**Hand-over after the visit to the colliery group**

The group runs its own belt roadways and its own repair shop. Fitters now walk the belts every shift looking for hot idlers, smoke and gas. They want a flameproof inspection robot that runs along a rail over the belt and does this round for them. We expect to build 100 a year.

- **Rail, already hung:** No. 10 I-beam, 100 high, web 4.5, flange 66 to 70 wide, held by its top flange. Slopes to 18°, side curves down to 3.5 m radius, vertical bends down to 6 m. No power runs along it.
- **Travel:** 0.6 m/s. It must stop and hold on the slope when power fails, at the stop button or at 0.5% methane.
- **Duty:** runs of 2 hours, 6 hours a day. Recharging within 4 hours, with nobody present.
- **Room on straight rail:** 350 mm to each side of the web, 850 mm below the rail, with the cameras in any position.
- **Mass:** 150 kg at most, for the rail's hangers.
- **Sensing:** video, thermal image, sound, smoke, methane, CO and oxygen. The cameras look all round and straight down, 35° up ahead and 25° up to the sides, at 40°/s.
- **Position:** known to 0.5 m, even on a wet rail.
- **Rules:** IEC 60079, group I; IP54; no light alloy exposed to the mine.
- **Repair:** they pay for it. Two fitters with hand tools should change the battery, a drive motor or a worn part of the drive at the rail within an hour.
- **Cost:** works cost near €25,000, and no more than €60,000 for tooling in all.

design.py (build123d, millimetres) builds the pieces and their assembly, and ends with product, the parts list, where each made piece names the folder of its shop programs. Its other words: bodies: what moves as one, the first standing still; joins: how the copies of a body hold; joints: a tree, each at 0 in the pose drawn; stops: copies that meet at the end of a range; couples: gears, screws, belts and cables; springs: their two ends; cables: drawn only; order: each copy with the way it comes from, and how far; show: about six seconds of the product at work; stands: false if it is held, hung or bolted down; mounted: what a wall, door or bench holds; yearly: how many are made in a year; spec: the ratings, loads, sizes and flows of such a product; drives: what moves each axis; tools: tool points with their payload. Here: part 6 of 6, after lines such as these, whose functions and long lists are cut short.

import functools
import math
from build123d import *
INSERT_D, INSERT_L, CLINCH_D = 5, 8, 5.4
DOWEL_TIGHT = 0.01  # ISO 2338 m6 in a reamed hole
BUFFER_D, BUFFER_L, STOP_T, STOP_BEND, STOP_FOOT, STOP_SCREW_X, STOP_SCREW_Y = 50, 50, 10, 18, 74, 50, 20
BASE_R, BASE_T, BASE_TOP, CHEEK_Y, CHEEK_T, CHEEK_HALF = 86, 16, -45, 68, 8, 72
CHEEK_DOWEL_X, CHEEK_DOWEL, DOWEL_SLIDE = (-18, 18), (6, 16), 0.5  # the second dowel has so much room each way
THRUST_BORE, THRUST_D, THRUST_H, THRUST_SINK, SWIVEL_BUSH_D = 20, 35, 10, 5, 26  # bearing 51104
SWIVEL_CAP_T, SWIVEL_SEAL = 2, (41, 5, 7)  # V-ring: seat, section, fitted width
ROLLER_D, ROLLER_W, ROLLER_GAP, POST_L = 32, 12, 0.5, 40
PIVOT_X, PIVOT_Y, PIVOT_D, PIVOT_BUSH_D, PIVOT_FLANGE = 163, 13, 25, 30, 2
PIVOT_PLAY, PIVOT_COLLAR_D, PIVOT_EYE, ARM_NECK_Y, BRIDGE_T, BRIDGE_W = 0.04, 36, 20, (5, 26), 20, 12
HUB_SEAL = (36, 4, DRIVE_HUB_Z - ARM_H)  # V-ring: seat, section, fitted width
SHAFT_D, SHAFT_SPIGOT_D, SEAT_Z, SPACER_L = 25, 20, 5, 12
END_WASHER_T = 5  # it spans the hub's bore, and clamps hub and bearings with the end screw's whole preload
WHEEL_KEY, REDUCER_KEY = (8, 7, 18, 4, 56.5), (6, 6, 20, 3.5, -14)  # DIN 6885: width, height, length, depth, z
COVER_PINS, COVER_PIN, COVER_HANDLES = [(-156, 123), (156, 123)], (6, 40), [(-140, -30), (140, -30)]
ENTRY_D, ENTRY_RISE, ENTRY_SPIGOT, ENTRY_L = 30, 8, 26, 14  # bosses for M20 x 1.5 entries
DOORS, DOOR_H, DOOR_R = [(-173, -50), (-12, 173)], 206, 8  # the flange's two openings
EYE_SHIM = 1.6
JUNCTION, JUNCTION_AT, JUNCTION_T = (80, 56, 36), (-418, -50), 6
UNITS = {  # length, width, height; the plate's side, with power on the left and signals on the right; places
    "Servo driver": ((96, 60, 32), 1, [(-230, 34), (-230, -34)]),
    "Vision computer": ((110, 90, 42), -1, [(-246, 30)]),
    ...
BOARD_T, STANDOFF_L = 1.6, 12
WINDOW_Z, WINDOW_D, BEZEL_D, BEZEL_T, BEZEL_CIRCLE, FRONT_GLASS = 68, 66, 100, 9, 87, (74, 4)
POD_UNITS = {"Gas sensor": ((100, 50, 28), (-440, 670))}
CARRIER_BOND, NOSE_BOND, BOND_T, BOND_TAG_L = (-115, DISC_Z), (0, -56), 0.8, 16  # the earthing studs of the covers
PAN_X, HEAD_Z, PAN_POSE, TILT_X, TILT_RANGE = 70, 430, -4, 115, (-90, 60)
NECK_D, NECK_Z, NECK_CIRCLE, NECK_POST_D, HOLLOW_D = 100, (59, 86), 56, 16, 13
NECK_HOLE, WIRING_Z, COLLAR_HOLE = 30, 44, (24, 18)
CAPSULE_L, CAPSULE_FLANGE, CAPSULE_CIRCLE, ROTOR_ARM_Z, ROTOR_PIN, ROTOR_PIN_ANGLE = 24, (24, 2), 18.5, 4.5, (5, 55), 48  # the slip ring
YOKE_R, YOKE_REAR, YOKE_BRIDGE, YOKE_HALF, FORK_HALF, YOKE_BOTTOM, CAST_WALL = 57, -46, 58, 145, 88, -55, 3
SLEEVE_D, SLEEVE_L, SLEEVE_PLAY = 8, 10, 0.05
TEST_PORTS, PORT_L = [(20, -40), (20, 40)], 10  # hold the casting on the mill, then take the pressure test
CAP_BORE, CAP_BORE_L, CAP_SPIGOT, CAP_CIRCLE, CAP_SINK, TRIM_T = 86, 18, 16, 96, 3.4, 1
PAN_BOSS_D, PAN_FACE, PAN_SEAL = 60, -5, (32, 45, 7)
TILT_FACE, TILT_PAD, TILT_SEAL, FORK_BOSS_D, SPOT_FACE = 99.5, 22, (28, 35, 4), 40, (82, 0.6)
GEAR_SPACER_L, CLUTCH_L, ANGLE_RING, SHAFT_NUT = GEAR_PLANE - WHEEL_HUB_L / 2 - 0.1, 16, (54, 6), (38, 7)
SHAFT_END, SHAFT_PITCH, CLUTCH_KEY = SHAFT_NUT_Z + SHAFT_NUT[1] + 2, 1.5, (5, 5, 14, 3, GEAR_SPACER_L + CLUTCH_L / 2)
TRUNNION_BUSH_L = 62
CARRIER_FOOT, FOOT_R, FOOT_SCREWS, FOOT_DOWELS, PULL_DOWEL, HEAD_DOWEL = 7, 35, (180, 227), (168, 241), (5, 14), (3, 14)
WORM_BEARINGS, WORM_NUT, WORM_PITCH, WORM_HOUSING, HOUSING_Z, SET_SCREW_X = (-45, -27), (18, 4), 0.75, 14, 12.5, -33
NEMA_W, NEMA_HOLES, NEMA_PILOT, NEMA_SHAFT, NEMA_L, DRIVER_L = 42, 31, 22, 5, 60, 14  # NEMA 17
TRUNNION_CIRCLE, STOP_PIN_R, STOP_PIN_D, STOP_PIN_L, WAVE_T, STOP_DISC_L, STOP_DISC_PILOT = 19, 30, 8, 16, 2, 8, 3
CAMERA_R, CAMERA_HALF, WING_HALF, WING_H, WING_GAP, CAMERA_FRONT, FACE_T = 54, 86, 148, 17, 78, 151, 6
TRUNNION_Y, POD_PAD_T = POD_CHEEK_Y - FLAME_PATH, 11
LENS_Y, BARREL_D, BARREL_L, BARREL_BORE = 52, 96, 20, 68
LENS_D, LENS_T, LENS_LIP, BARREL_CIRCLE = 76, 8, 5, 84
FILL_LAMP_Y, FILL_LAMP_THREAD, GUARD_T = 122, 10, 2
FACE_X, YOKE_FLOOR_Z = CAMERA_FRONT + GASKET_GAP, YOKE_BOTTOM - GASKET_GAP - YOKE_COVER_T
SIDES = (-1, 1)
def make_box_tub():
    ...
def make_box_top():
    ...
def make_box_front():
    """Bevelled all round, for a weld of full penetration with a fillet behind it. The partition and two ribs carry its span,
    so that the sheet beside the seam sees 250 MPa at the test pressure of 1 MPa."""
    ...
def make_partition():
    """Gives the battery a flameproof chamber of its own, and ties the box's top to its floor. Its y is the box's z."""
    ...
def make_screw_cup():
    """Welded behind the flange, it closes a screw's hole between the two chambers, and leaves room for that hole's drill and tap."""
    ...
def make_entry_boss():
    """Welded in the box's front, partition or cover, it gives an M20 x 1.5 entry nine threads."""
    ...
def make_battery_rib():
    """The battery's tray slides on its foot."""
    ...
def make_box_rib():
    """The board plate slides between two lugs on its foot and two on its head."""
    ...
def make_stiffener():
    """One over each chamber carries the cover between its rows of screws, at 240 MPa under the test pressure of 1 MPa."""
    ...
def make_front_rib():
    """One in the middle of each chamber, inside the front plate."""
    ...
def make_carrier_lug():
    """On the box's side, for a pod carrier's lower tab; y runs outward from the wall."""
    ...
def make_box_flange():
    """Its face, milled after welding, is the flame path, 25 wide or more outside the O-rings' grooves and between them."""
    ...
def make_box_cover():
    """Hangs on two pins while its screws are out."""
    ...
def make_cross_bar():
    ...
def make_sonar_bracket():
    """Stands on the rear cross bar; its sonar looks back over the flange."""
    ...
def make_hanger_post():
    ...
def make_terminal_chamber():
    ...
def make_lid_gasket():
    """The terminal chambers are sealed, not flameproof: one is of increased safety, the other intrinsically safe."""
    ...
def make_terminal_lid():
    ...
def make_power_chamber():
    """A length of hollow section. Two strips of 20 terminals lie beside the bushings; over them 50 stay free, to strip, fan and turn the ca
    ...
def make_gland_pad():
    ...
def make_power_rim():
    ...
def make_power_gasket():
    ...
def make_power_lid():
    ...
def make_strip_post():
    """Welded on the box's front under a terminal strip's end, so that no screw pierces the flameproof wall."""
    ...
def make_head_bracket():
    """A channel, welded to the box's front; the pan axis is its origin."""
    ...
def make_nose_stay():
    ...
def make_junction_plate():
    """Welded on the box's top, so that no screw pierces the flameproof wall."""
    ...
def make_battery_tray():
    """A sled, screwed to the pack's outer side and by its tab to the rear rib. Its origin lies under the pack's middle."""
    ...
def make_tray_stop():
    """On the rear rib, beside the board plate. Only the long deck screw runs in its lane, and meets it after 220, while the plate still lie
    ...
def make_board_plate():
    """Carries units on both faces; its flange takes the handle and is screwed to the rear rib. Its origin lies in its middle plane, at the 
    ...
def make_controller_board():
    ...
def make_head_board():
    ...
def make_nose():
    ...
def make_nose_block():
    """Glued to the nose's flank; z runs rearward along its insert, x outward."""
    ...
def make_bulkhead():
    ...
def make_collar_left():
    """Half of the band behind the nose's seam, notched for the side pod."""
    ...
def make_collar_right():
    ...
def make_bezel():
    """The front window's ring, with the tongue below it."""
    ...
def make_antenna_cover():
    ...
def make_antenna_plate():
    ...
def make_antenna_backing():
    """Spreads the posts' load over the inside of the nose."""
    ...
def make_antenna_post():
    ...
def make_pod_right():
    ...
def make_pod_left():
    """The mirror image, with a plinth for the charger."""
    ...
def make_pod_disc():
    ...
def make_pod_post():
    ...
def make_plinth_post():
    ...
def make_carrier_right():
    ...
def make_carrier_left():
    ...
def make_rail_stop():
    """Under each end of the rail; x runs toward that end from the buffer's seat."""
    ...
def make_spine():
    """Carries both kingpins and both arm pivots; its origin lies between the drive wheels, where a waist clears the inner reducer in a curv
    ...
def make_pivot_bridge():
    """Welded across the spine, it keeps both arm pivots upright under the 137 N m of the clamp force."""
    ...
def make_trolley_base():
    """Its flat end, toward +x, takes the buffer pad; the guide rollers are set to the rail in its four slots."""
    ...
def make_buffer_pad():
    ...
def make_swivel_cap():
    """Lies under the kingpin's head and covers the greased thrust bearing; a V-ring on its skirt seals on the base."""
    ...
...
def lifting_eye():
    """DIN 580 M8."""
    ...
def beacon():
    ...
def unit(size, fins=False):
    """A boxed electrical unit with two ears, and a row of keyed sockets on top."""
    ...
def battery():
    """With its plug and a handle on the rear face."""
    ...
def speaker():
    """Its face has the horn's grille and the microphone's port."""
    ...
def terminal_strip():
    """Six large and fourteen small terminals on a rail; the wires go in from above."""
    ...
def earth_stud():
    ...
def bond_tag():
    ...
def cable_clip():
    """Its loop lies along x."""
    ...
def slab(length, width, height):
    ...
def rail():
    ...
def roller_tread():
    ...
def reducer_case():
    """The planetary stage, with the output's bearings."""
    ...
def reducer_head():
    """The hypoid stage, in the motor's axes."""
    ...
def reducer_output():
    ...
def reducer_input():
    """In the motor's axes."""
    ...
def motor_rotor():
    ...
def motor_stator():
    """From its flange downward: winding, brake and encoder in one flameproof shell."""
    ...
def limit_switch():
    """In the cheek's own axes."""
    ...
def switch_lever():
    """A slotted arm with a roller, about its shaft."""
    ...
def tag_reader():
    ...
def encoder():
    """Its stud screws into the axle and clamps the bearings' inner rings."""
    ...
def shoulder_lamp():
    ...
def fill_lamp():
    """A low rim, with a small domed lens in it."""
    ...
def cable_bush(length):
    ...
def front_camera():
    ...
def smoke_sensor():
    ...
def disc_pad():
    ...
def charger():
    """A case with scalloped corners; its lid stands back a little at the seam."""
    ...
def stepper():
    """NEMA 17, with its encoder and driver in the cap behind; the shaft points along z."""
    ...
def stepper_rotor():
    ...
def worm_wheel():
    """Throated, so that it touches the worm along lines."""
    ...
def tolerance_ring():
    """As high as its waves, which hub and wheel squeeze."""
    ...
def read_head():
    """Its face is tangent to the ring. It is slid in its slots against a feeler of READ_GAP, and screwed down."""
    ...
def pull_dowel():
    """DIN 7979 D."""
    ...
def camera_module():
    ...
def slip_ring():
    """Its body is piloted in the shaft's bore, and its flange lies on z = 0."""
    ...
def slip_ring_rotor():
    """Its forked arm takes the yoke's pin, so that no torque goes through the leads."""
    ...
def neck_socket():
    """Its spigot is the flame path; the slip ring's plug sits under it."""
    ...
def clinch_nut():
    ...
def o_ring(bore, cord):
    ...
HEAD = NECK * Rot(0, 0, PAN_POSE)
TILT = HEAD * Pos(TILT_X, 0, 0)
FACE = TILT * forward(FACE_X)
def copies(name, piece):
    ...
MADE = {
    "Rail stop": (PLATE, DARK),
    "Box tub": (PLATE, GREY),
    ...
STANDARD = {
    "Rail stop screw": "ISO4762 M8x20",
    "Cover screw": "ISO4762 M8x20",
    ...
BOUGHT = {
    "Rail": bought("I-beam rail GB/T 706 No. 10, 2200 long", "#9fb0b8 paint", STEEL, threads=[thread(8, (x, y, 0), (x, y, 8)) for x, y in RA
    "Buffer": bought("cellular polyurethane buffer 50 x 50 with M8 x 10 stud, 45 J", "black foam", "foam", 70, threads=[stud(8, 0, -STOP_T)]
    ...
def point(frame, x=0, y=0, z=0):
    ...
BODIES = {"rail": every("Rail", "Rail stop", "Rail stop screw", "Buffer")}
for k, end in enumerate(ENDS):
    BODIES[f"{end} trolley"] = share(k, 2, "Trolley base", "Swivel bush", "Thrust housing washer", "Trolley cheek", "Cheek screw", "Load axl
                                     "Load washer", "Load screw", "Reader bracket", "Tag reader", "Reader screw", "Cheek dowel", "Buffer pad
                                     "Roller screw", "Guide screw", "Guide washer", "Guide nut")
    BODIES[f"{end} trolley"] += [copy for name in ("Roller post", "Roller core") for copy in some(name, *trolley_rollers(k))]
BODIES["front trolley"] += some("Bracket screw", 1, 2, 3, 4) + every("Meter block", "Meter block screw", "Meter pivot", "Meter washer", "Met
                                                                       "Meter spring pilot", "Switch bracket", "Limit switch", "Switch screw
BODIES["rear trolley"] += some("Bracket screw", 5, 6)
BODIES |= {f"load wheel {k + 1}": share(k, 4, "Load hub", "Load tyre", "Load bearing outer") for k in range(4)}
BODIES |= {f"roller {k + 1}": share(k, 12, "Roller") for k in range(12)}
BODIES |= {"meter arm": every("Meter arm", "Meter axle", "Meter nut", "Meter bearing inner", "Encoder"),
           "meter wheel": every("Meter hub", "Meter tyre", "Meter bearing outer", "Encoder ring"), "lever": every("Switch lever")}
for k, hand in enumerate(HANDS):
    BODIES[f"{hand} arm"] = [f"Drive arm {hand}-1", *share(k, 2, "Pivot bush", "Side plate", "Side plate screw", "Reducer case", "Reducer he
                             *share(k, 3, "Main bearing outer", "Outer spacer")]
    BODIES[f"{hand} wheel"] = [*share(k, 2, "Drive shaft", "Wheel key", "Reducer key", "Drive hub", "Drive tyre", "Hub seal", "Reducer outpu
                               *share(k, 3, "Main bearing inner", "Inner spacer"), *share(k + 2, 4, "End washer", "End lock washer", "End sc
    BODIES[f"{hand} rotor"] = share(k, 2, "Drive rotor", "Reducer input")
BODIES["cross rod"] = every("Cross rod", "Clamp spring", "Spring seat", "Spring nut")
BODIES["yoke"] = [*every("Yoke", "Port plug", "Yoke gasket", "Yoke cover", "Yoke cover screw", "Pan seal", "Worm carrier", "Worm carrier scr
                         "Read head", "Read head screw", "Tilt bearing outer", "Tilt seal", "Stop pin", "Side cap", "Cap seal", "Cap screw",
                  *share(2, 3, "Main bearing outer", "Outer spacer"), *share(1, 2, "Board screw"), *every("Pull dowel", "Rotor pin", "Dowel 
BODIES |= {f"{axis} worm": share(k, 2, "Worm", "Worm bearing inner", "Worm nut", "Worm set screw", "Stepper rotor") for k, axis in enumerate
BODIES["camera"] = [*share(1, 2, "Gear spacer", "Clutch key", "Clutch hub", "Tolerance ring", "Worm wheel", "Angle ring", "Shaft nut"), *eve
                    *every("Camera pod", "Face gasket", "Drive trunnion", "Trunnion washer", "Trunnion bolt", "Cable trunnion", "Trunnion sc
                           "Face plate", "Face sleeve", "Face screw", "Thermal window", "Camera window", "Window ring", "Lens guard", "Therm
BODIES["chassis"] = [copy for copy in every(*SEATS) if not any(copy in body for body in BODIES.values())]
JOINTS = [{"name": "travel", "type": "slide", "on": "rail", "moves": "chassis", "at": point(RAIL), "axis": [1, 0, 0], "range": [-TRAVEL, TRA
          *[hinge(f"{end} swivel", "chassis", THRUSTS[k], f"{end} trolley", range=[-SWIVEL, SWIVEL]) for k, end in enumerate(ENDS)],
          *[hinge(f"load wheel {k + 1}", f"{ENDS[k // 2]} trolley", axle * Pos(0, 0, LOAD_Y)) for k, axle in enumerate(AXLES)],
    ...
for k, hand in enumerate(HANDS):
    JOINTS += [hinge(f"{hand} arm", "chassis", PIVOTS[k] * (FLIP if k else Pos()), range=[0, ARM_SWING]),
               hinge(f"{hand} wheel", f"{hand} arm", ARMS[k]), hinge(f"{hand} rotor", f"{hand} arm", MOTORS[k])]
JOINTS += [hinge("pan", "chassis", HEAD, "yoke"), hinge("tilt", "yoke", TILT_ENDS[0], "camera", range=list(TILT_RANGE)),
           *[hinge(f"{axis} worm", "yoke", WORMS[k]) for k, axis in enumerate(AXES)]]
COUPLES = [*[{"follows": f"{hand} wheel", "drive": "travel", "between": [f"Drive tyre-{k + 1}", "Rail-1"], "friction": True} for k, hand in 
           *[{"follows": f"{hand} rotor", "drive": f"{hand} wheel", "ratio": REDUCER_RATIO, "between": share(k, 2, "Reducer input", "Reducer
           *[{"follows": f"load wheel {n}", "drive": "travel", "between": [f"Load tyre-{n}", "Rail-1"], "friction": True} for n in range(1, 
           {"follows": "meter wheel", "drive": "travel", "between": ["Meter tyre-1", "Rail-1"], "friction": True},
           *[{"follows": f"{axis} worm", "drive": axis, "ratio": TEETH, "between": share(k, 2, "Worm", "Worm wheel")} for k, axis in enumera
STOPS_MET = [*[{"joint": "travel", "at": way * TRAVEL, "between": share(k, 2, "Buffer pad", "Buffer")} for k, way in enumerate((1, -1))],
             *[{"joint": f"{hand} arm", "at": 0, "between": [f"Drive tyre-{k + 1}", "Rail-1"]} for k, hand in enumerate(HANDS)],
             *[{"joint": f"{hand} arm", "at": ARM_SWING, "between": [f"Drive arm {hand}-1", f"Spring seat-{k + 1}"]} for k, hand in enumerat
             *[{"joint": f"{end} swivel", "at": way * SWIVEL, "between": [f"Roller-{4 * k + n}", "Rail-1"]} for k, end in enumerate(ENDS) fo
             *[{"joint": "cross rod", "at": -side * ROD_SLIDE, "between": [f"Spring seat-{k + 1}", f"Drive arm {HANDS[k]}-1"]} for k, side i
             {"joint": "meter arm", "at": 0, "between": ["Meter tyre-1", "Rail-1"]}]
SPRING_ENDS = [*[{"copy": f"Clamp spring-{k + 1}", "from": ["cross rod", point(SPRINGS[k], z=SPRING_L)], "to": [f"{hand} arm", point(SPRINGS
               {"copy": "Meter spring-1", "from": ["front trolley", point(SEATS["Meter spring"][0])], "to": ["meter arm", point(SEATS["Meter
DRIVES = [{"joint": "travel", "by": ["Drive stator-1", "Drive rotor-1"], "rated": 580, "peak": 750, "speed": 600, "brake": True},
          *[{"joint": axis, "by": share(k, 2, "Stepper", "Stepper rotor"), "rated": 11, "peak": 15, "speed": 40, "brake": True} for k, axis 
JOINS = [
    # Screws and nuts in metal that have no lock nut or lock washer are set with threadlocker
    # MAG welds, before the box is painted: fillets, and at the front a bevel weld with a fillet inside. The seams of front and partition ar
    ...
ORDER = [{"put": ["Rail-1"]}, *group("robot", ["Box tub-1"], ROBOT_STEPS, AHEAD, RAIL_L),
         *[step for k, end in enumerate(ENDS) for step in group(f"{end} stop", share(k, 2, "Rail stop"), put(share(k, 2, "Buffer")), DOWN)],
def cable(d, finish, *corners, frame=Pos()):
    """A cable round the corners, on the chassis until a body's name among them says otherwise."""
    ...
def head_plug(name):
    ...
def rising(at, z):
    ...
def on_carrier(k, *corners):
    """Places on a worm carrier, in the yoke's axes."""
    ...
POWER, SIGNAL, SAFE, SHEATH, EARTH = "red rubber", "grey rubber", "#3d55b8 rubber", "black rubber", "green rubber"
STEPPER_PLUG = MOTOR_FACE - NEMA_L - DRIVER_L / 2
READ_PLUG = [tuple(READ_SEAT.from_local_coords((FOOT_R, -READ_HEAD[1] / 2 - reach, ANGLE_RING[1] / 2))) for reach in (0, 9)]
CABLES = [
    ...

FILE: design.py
    cable(4, SIGNAL, "yoke", *rising(head_plug("pan"), -16), (-28, 28, -18), (-36, 0, -39), (-29, -40, -39), *on_carrier(0, (STEPPER_PLUG, -42, 0), (STEPPER_PLUG, -NEMA_W / 2, 0)), frame=HEAD),
    cable(4, SIGNAL, "yoke", *rising(head_plug("tilt"), 16), (41, 32, 16), (41, -55, 16), *on_carrier(1, (STEPPER_PLUG, 0, -55), (STEPPER_PLUG, 0, -NEMA_W / 2)), frame=HEAD),
    cable(2.5, SIGNAL, "yoke", *on_carrier(0, *READ_PLUG, (STEPPER_PLUG, -35, 9), (STEPPER_PLUG, -NEMA_W / 2, 9)), frame=HEAD),
    cable(2.5, SIGNAL, "yoke", *on_carrier(1, *READ_PLUG, (-60, -26, -5), (-76, -24, -8), (-78, -23, -34), (STEPPER_PLUG, -8, -38), (STEPPER_PLUG, -8, -NEMA_W / 2)), frame=HEAD),
    *[cable(4, SIGNAL, "yoke", *rising(head_plug(name), z), (70, 122, z), (TILT_X, 130, z), "camera", (TILT_X, clear, z), (TILT_X, clear - 28, z), (TILT_X + FACE_X - 91, y, z), frame=HEAD)
      for name, clear, y, z in (("zoom", TRUNNION_Y - POD_PAD_T, 36, 2.2), ("thermal", -CAST_WALL, -36, -2.2))],
    *[cable(3, SIGNAL, "camera", (CAMERA_FRONT - 42, side * (LENS_Y + 26), 0), (CAMERA_FRONT - 42, side * FILL_LAMP_Y, 0), (FACE_X + FACE_T - 26, side * FILL_LAMP_Y, 0), frame=TILT) for side in SIDES],
]


if __name__ == "__main__":
    assembly = Compound(children=[
        *copies("Rail", rail()),  # Rail
        *copies("Rail stop", make_rail_stop()),  # Rail stop

        *copies("Rail stop screw", cap_screw(8, 20)),  # Rail stop screw
        *copies("Buffer", turned((8, -STOP_T, 0), (BUFFER_D, 0, BUFFER_L), edge=0.8)),  # Buffer
        *copies("Box tub", make_box_tub()),  # Box tub
        *copies("Box top", make_box_top()),  # Box top
        *copies("Box front", make_box_front()),  # Box front
        *copies("Box rib", make_box_rib()),  # Box rib
        *copies("Front rib", make_front_rib()),  # Front rib
        *copies("Partition", make_partition()),  # Partition
        *copies("Battery rib", make_battery_rib()),  # Battery rib
        *copies("Entry boss", make_entry_boss()),  # Entry boss
        *copies("Stiffener", make_stiffener()),  # Stiffener
        *copies("Cover handle", bow_handle(110, 45, 10)),  # Cover handle
        *copies("Cover pin", dowel(*COVER_PIN)),  # Cover pin
        *copies("Carrier lug", make_carrier_lug()),  # Carrier lug
        *copies("Door seal", door_seal(DOORS[1])),  # Door seal
        *copies("Battery door seal", door_seal(DOORS[0])),  # Battery door seal
        *copies("Box flange", make_box_flange()),  # Box flange
        *copies("Screw cup", make_screw_cup()),  # Screw cup
        *copies("Box cover", make_box_cover()),  # Box cover
        *copies("Cover washer", lock_washer(8)),  # Cover washer
        *copies("Cover screw", cap_screw(8, 20)),  # Cover screw
        *copies("Stop button", stop_button()),  # Stop button
        *copies("Key switch", key_switch()),  # Key switch
        *copies("Breather", entry(ENTRY_L, 16, (24, 0, 16))),  # Breather
        *copies("Cross bar", make_cross_bar()),  # Cross bar
        *copies("Hanger post", make_hanger_post()),  # Hanger post
        *copies("Eye washer", turned((16, 0, EYE_SHIM), bore=8.4)),  # Eye washer
        *copies("Lifting eye", lifting_eye()),  # Lifting eye
        *copies("Beacon", beacon()),  # Beacon
        *copies("Sonar bracket", make_sonar_bracket()),  # Sonar bracket
        *copies("Sonar bracket screw", cap_screw(6, 12)),  # Sonar bracket screw
        *copies("Junction plate", make_junction_plate()),  # Junction plate
        *copies("Junction box", unit(JUNCTION)),  # Junction box
        *copies("Junction screw", cap_screw(4, 8)),  # Junction screw
        *copies("Terminal chamber", make_terminal_chamber()),  # Terminal chamber
        *copies("Lid gasket", make_lid_gasket()),  # Lid gasket
        *copies("Terminal lid", make_terminal_lid()),  # Terminal lid
        *copies("Lid screw", cap_screw(5, 12)),  # Lid screw
        *copies("Power chamber", make_power_chamber()),  # Power chamber
        *copies("Gland pad", make_gland_pad()),  # Gland pad
        *copies("Power rim", make_power_rim()),  # Power rim
        *copies("Power gasket", make_power_gasket()),  # Power gasket
        *copies("Power lid", make_power_lid()),  # Power lid
        *copies("Strip post", make_strip_post()),  # Strip post
        *copies("Terminal strip", terminal_strip()),  # Terminal strip
        *copies("Strip screw", cap_screw(4, 8)),  # Strip screw
        *copies("Earth stud", earth_stud()),  # Earth stud
        *copies("Wall bushing", entry(ENTRY_L, 32, (24, 0, 20))),  # Wall bushing
        *copies("Battery bushing", entry(ENTRY_L, 22, (22, 0, 9))),  # Battery bushing
        *copies("Antenna coupler", entry(ENTRY_L, 24, (26, 0, 34), (10, 34, 46))),  # Antenna coupler
        *copies("Gland", cable_gland(16)),  # Gland
        *copies("Large gland", cable_gland(20)),  # Large gland
        *copies("Head bracket", make_head_bracket()),  # Head bracket
        *copies("Neck grommet", snap_bush(NECK_HOLE, 6)),  # Neck grommet
        *copies("Nose stay", make_nose_stay()),  # Nose stay
        *copies("Stay screw", cap_screw(8, 16)),  # Stay screw
        *copies("Battery tray", make_battery_tray()),  # Battery tray
        *copies("Tray screw", cap_screw(5, 8)),  # Tray screw
        *copies("Tray stop", make_tray_stop()),  # Tray stop
        *copies("Tray stop screw", cap_screw(4, 8)),  # Tray stop screw
        *copies("Tray handle", tray_handle()),  # Tray handle
        *copies("Handle screw", cap_screw(4, 12)),  # Handle screw
        *copies("Long deck screw", cap_screw(4, 20)),  # Long deck screw
        *copies("Battery", battery()),  # Battery
        *copies("Battery screw", button_screw(5, 8)),  # Battery screw
        *copies("Board plate", make_board_plate()),  # Board plate
        *copies("Deck screw", cap_screw(5, 12)),  # Deck screw
        *copies("Deck grommet", snap_bush(NECK_HOLE, 6)),  # Deck grommet
        *copies("Servo driver", unit(UNITS["Servo driver"][0], True)),  # Servo driver
        *copies("Vision computer", unit(UNITS["Vision computer"][0], True)),  # Vision computer
        *copies("Contactor", unit(UNITS["Contactor"][0])),  # Contactor
        *copies("Fuse holder", unit(UNITS["Fuse holder"][0])),  # Fuse holder
        *copies("Radio", unit(UNITS["Radio"][0], True)),  # Radio
        *copies("Barrier", unit(UNITS["Barrier"][0])),  # Barrier
        *copies("Brake relay", unit(UNITS["Brake relay"][0])),  # Brake relay
        *copies("Brake chopper", unit(UNITS["Brake chopper"][0], True)),  # Brake chopper
        *copies("Charge relay", unit(UNITS["Charge relay"][0])),  # Charge relay
        *copies("Blocking diode", unit(UNITS["Blocking diode"][0])),  # Blocking diode
        *copies("Unit screw", cap_screw(4, 8)),  # Unit screw
        *copies("Clinch nut", clinch_nut()),  # Clinch nut
        *copies("Standoff", turned((4.2, 0, STANDOFF_L), bore=3)),  # Standoff
        *copies("Board screw", cap_screw(3, 6)),  # Board screw
        *copies("Controller board", make_controller_board()),  # Controller board
        *copies("Head board", make_head_board()),  # Head board
        *copies("Bulkhead", make_bulkhead()),  # Bulkhead
        *copies("Collar right", make_collar_right()),  # Collar right
        *copies("Collar left", make_collar_left()),  # Collar left
        *copies("Nose", make_nose()),  # Nose
        *copies("Nose block", make_nose_block()),  # Nose block
        *copies("Insert", turned((INSERT_D, -INSERT_L, 0), bore=4)),  # Insert
        *copies("Shell screw", cap_screw(4, 10)),  # Shell screw
        *copies("Bezel", make_bezel()),  # Bezel
        *copies("Front glass", turned((FRONT_GLASS[0], 0, FRONT_GLASS[1]))),  # Front glass
        *copies("Front camera", front_camera()),  # Front camera
        *copies("Bezel screw", cap_screw(3, 10)),  # Bezel screw
        *copies("Antenna cover", make_antenna_cover()),  # Antenna cover
        *copies("Antenna plate", make_antenna_plate()),  # Antenna plate
        *copies("Antenna", slab(120, 70, 4)),  # Antenna
        *copies("Antenna cover screw", tapping_screw(13)),  # Antenna cover screw
        *copies("Antenna post", make_antenna_post()),  # Antenna post
        *copies("Antenna backing", make_antenna_backing()),  # Antenna backing
        *copies("Antenna grommet", snap_bush(10, 4)),  # Antenna grommet
        *copies("Antenna screw", cap_screw(6, 12)),  # Antenna screw
        *copies("Shoulder lamp", shoulder_lamp()),  # Shoulder lamp
        *copies("Smoke sensor", smoke_sensor()),  # Smoke sensor
        *copies("Stud washer", turned((30, 0, 3), bore=17)),  # Stud washer
        *copies("Stud nut", nut(16, 24, 8)),  # Stud nut
        *copies("Sonar", turned((12, -38, -28), (18, -28, 17), (16.5, 17, 29), edge=0.8)),  # Sonar
        *copies("Sonar nut", nut(18, 24, 4)),  # Sonar nut
        *copies("Pod right", make_pod_right()),  # Pod right
        *copies("Pod left", make_pod_left()),  # Pod left
        *copies("Disc pad", disc_pad()),  # Disc pad
        *copies("Pod disc", make_pod_disc()),  # Pod disc
        *copies("Disc screw", tapping_screw(13)),  # Disc screw
        *copies("Pod post", make_pod_post()),  # Pod post
        *copies("Plinth post", make_plinth_post()),  # Plinth post
        *copies("Carrier right", make_carrier_right()),  # Carrier right
        *copies("Carrier left", make_carrier_left()),  # Carrier left
        *copies("Carrier screw", cap_screw(6, 12)),  # Carrier screw
        *copies("Lug screw", cap_screw(6, 12)),  # Lug screw
        *copies("Gas sensor", unit(POD_UNITS["Gas sensor"][0])),  # Gas sensor
        *copies("Speaker", speaker()),  # Speaker
        *copies("Speaker screw", cap_screw(4, 8)),  # Speaker screw
        *copies("Pod unit screw", cap_screw(4, 8)),  # Pod unit screw
        *copies("Charger", charger()),  # Charger
        *copies("Charger washer", turned((18, 0, 1.6), bore=6.4)),  # Charger washer
        *copies("Charger screw", cap_screw(6, 12)),  # Charger screw
        *copies("Charger grommet", snap_bush(10, 4)),  # Charger grommet
        *copies("Cable clip", cable_clip()),  # Cable clip
        *copies("Clip screw", cap_screw(4, 8)),  # Clip screw
        *copies("Bond washer", turned((9, 0, BOND_T), bore=4.3)),  # Bond washer
        *copies("Bond screw", cap_screw(4, 10)),  # Bond screw
        *copies("Bond tag", bond_tag()),  # Bond tag
        *copies("Bond nut", nut(4, 7, 3.2)),  # Bond nut
        *copies("Spine", make_spine()),  # Spine
        *copies("Pivot bridge", make_pivot_bridge()),  # Pivot bridge
        *copies("Hanger washer", lock_washer(12)),  # Hanger washer
        *copies("Hanger screw", cap_screw(12, 35)),  # Hanger screw
        *copies("Trolley base", make_trolley_base()),  # Trolley base
        *copies("Buffer pad", make_buffer_pad()),  # Buffer pad
        *copies("Pad screw", cap_screw(6, 12)),  # Pad screw
        *copies("Earthing brush", turned((6, -10, 0), (14, 0, 27), (8, 27, -BASE_TOP), edge=0.6)),  # Earthing brush
        *copies("Swivel bush", make_swivel_bush()),  # Swivel bush
        *copies("Thrust housing washer", turned((THRUST_D, 0, 3), bore=THRUST_BORE + 1)),  # Thrust housing washer
        *copies("Thrust shaft washer", turned((THRUST_D - 1, 3, 7), (THRUST_D, 7, THRUST_H), bore=THRUST_BORE)),  # Thrust shaft washer
        *copies("Swivel cap", make_swivel_cap()),  # Swivel cap
        *copies("Swivel seal", v_ring(*SWIVEL_SEAL)),  # Swivel seal
        *copies("Kingpin", shoulder_screw()),  # Kingpin
        *copies("Kingpin nut", nut(16, 24, 8)),  # Kingpin nut
        *copies("Trolley cheek", make_trolley_cheek()),  # Trolley cheek
        *copies("Cheek screw", cap_screw(8, 20)),  # Cheek screw
        *copies("Cheek dowel", dowel(*CHEEK_DOWEL)),  # Cheek dowel
        *copies("Load axle", make_load_axle()),  # Load axle
        *copies("Load axle nut", lock_nut(12, 18, 10.8)),  # Load axle nut
        *copies("Load hub", make_load_hub()),  # Load hub
        *copies("Load tyre", make_load_tyre()),  # Load tyre
        *copies("Load bearing inner", inner_ring("6203")),  # Load bearing inner
        *copies("Load bearing outer", outer_ring("6203")),  # Load bearing outer
        *copies("Load washer", turned((24, 0, 2), bore=8.4)),  # Load washer
        *copies("Load screw", button_screw(8, 16)),  # Load screw
        *copies("Roller post", make_roller_post()),  # Roller post
        *copies("Roller core", turned((13.2, 0, ROLLER_W), bore=8.05)),  # Roller core
        *copies("Roller", roller_tread()),  # Roller
        *copies("Roller screw", cap_screw(8, 60)),  # Roller screw
        *copies("Guide screw", cap_screw(8, 80)),  # Guide screw
        *copies("Guide washer", turned((16, 0, 1.6), bore=8.4)),  # Guide washer
        *copies("Guide nut", lock_nut(8, 13, 6.8)),  # Guide nut
        *copies("Meter block", make_meter_block()),  # Meter block
        *copies("Meter block screw", cap_screw(6, 20)),  # Meter block screw
        *copies("Meter pivot", make_meter_pivot()),  # Meter pivot
        *copies("Meter washer", turned((16, 0, 1.6), bore=8.4)),  # Meter washer
        *copies("Meter pivot screw", cap_screw(8, 70)),  # Meter pivot screw
        *copies("Meter arm", make_meter_arm()),  # Meter arm
        *copies("Meter spring", make_meter_spring()),  # Meter spring
        *copies("Meter spring pilot", cap_screw(4, 6)),  # Meter spring pilot
        *copies("Meter axle", make_meter_axle()),  # Meter axle
        *copies("Meter nut", lock_nut(8, 13, 6.8)),  # Meter nut
        *copies("Meter hub", make_meter_hub()),  # Meter hub
        *copies("Meter tyre", make_meter_tyre()),  # Meter tyre
        *copies("Meter bearing inner", inner_ring("6000")),  # Meter bearing inner
        *copies("Meter bearing outer", outer_ring("6000")),  # Meter bearing outer
        *copies("Encoder", encoder()),  # Encoder
        *copies("Encoder ring", turned((30, 0, 4), bore=20)),  # Encoder ring
        *copies("Switch bracket", make_switch_bracket()),  # Switch bracket
        *copies("Limit switch", limit_switch()),  # Limit switch
        *copies("Switch lever", switch_lever()),  # Switch lever
        *copies("Switch screw", cap_screw(4, 50)),  # Switch screw
        *copies("Reader bracket", make_reader_bracket()),  # Reader bracket
        *copies("Bracket screw", cap_screw(6, 10)),  # Bracket screw
        *copies("Tag reader", tag_reader()),  # Tag reader
        *copies("Reader screw", cap_screw(4, 16)),  # Reader screw
        *copies("Arm pivot", make_arm_pivot()),  # Arm pivot
        *copies("Pivot nut", lock_nut(16, 24, 14.8)),  # Pivot nut
        *copies("Pivot bush", turned((PIVOT_BUSH_D + 0.04, -16, 0), (PIVOT_COLLAR_D, 0, PIVOT_FLANGE), bore=PIVOT_D, edge=0.3)),  # Pivot bush
        *copies("End washer", turned((32, 0, END_WASHER_T), bore=8.4)),  # End washer
        *copies("End lock washer", lock_washer(8)),  # End lock washer
        *copies("End screw", cap_screw(8, 20)),  # End screw
        *copies("Drive arm right", make_drive_arm_right()),  # Drive arm right
        *copies("Drive arm left", make_drive_arm_left()),  # Drive arm left
        *copies("Side plate", make_side_plate()),  # Side plate
        *copies("Side plate screw", cap_screw(6, 16)),  # Side plate screw
        *copies("Drive shaft", make_drive_shaft()),  # Drive shaft
        *copies("Wheel key", parallel_key(WHEEL_KEY, SHAFT_D / 2)),  # Wheel key
        *copies("Reducer key", parallel_key(REDUCER_KEY, SHAFT_SPIGOT_D / 2)),  # Reducer key
        *copies("Main bearing inner", inner_ring("6205")),  # Main bearing inner
        *copies("Main bearing outer", outer_ring("6205")),  # Main bearing outer
        *copies("Inner spacer", make_inner_spacer()),  # Inner spacer
        *copies("Outer spacer", make_outer_spacer()),  # Outer spacer
        *copies("Drive hub", make_drive_hub()),  # Drive hub
        *copies("Drive tyre", make_drive_tyre()),  # Drive tyre
        *copies("Hub seal", v_ring(*HUB_SEAL)),  # Hub seal
        *copies("Reducer case", reducer_case()),  # Reducer case
        *copies("Reducer head", reducer_head()),  # Reducer head
        *copies("Reducer output", reducer_output()),  # Reducer output
        *copies("Reducer input", reducer_input()),  # Reducer input
        *copies("Reducer screw", cap_screw(6, 20)),  # Reducer screw
        *copies("Drive stator", motor_stator()),  # Drive stator
        *copies("Drive rotor", motor_rotor()),  # Drive rotor
        *copies("Motor screw", cap_screw(6, 20)),  # Motor screw
        *copies("Rod post", make_rod_post()),  # Rod post
        *copies("Rod post screw", cap_screw(8, 30)),  # Rod post screw
        *copies("Cross rod", cross_rod()),  # Cross rod
        *copies("Clamp spring", make_clamp_spring()),  # Clamp spring
        *copies("Spring seat", make_spring_seat()),  # Spring seat
        *copies("Spring nut", lock_nut(16, 24, 14.8)),  # Spring nut
        *copies("Neck post", make_neck_post()),  # Neck post
        *copies("Neck washer", lock_washer(8)),  # Neck washer
        *copies("Neck screw", cap_screw(8, 70)),  # Neck screw
        *copies("Pan shaft", make_pan_shaft()),  # Pan shaft
        *copies("Neck socket", neck_socket()),  # Neck socket
        *copies("Socket screw", cap_screw(4, 10)),  # Socket screw
        *copies("Slip ring", slip_ring()),  # Slip ring
        *copies("Slip ring rotor", slip_ring_rotor()),  # Slip ring rotor
        *copies("Rotor pin", dowel(*ROTOR_PIN)),  # Rotor pin
        *copies("Slip ring screw", button_screw(3, 8)),  # Slip ring screw
        *copies("Pan seal", lip_seal(*PAN_SEAL)),  # Pan seal
        *copies("Yoke", make_yoke()),  # Yoke
        *copies("Port plug", set_screw(8, PORT_L)),  # Port plug
        *copies("Yoke gasket", make_yoke_gasket()),  # Yoke gasket
        *copies("Yoke cover", make_yoke_cover()),  # Yoke cover
        *copies("Yoke cover screw", button_screw(6, 20)),  # Yoke cover screw
        *copies("Dowel sleeve", turned((SLEEVE_D + DOWEL_TIGHT, 0, SLEEVE_L), bore=6.2, edge=0.3)),  # Dowel sleeve
        *copies("Fork screw", button_screw(5, 12)),  # Fork screw
        *copies("Worm carrier", make_worm_carrier()),  # Worm carrier
        *copies("Worm carrier screw", cap_screw(4, 12)),  # Worm carrier screw
        *copies("Pull dowel", pull_dowel()),  # Pull dowel
        *copies("Head dowel", dowel(*HEAD_DOWEL)),  # Head dowel
        *copies("Worm", make_worm()),  # Worm

        *copies("Worm bearing inner", inner_ring("7900")),  # Worm bearing inner
        *copies("Worm bearing outer", outer_ring("7900")),  # Worm bearing outer
        *copies("Worm nut", slotted_nut(10, *WORM_NUT)),  # Worm nut
        *copies("Worm set screw", set_screw(3, 3)),  # Worm set screw
        *copies("Stepper", stepper()),  # Stepper
        *copies("Stepper rotor", stepper_rotor()),  # Stepper rotor
        *copies("Stepper screw", button_screw(3, 10)),  # Stepper screw
        *copies("Read head", read_head()),  # Read head
        *copies("Read head screw", button_screw(3, 12)),  # Read head screw
        *copies("Gear spacer", make_gear_spacer()),  # Gear spacer
        *copies("Clutch key", parallel_key(CLUTCH_KEY, SHAFT_D / 2)),  # Clutch key
        *copies("Worm wheel", worm_wheel()),  # Worm wheel
        *copies("Clutch hub", make_clutch_hub()),  # Clutch hub
        *copies("Tolerance ring", tolerance_ring()),  # Tolerance ring
        *copies("Angle ring", turned((ANGLE_RING[0], 0, ANGLE_RING[1]), bore=SHAFT_D + 0.04, edge=0.3)),  # Angle ring
        *copies("Shaft nut", slotted_nut(SHAFT_D, *SHAFT_NUT)),  # Shaft nut
        *copies("Trunnion bush", cable_bush(TRUNNION_BUSH_L)),  # Trunnion bush
        *copies("Web grommet", snap_bush(HOLLOW_D, CAST_WALL + 2)),  # Web grommet
        *copies("Drive trunnion", make_drive_trunnion()),  # Drive trunnion
        *copies("Trunnion washer", lock_washer(8)),  # Trunnion washer
        *copies("Trunnion bolt", cap_screw(8, 90)),  # Trunnion bolt
        *copies("Cable trunnion", make_cable_trunnion()),  # Cable trunnion
        *copies("Trunnion screw", cap_screw(3, 55)),  # Trunnion screw
        *copies("Tilt bearing inner", inner_ring("6805")),  # Tilt bearing inner
        *copies("Tilt bearing outer", outer_ring("6805")),  # Tilt bearing outer
        *copies("Tilt seal", lip_seal(*TILT_SEAL)),  # Tilt seal
        *copies("Wave spring", turned((30, 0, WAVE_T), bore=SHAFT_D + 0.4)),  # Wave spring
        *copies("Stop disc", make_stop_disc()),  # Stop disc
        *copies("Stop pin", dowel(STOP_PIN_D, STOP_PIN_L)),  # Stop pin
        *copies("Side cap", make_side_cap()),  # Side cap
        *copies("Cap seal", o_ring(CAP_BORE - 3, 1.5)),  # Cap seal
        *copies("Cap screw", button_screw(4, 10)),  # Cap screw
        *copies("Cap trim", make_cap_trim()),  # Cap trim
        *copies("Camera pod", make_camera_pod()),  # Camera pod
        *copies("Face gasket", make_face_gasket()),  # Face gasket
        *copies("Face plate", make_face_plate()),  # Face plate
        *copies("Face sleeve", face_sleeve()),  # Face sleeve
        *copies("Face screw", button_screw(5, 16)),  # Face screw
        *copies("Thermal window", turned((LENS_D, 0, LENS_T))),  # Thermal window
        *copies("Camera window", turned((LENS_D, 0, LENS_T), (BARREL_BORE - 0.2, LENS_T, LENS_T + LENS_LIP))),  # Camera window
        *copies("Window ring", make_window_ring()),  # Window ring
        *copies("Lens guard", make_lens_guard()),  # Lens guard
        *copies("Thermal camera", camera_module()),  # Thermal camera
        *copies("Zoom camera", camera_module()),  # Zoom camera
        *copies("Camera screw", cap_screw(3, 10)),  # Camera screw
        *copies("Fill lamp", fill_lamp()),  # Fill lamp
    ])

product = {
    "name": "Rail-mounted mine inspection robot",
    "yearly": 100,
    "pieces": {**{name: {"folder": name.lower().replace(" ", "_"), "material": material, "finish": finish} for name, (material, finish) in MADE.items()},
               **{name: {"bought": size} for name, size in STANDARD.items()}, **BOUGHT},
    "bodies": BODIES,
    "joins": JOINS,
    "joints": JOINTS,
    "stops": STOPS_MET,
    "couples": COUPLES,
    "springs": SPRING_ENDS,
    "drives": DRIVES,
    "tools": [{"on": "Face plate-1", "at": point(FACE, z=FACE_T + BARREL_L), "payload_kg": 0}],  # the cameras are the payload, and are drawn
    "cables": CABLES,
    "order": ORDER,
    "show": [{"move": {"travel": 380}, "seconds": 1.5}, {"move": {"pan": -70, "tilt": -35}, "seconds": 1}, {"light": True, "seconds": 0.5},
             {"move": {"travel": -380, "pan": 60, "tilt": -75}, "seconds": 2}, {"move": {"travel": 0, "pan": 0, "tilt": 0}, "seconds": 1.5}],
    "stands": False,
    "mounted": ["Rail-1"],
    # With 27 kg of rail and buffers. The robot alone weighs about 132 kg, and the drives' sums use that.
    "spec": {"grams": 159000, "volts": 25.6, "watts": 460, "ip": 54},
}
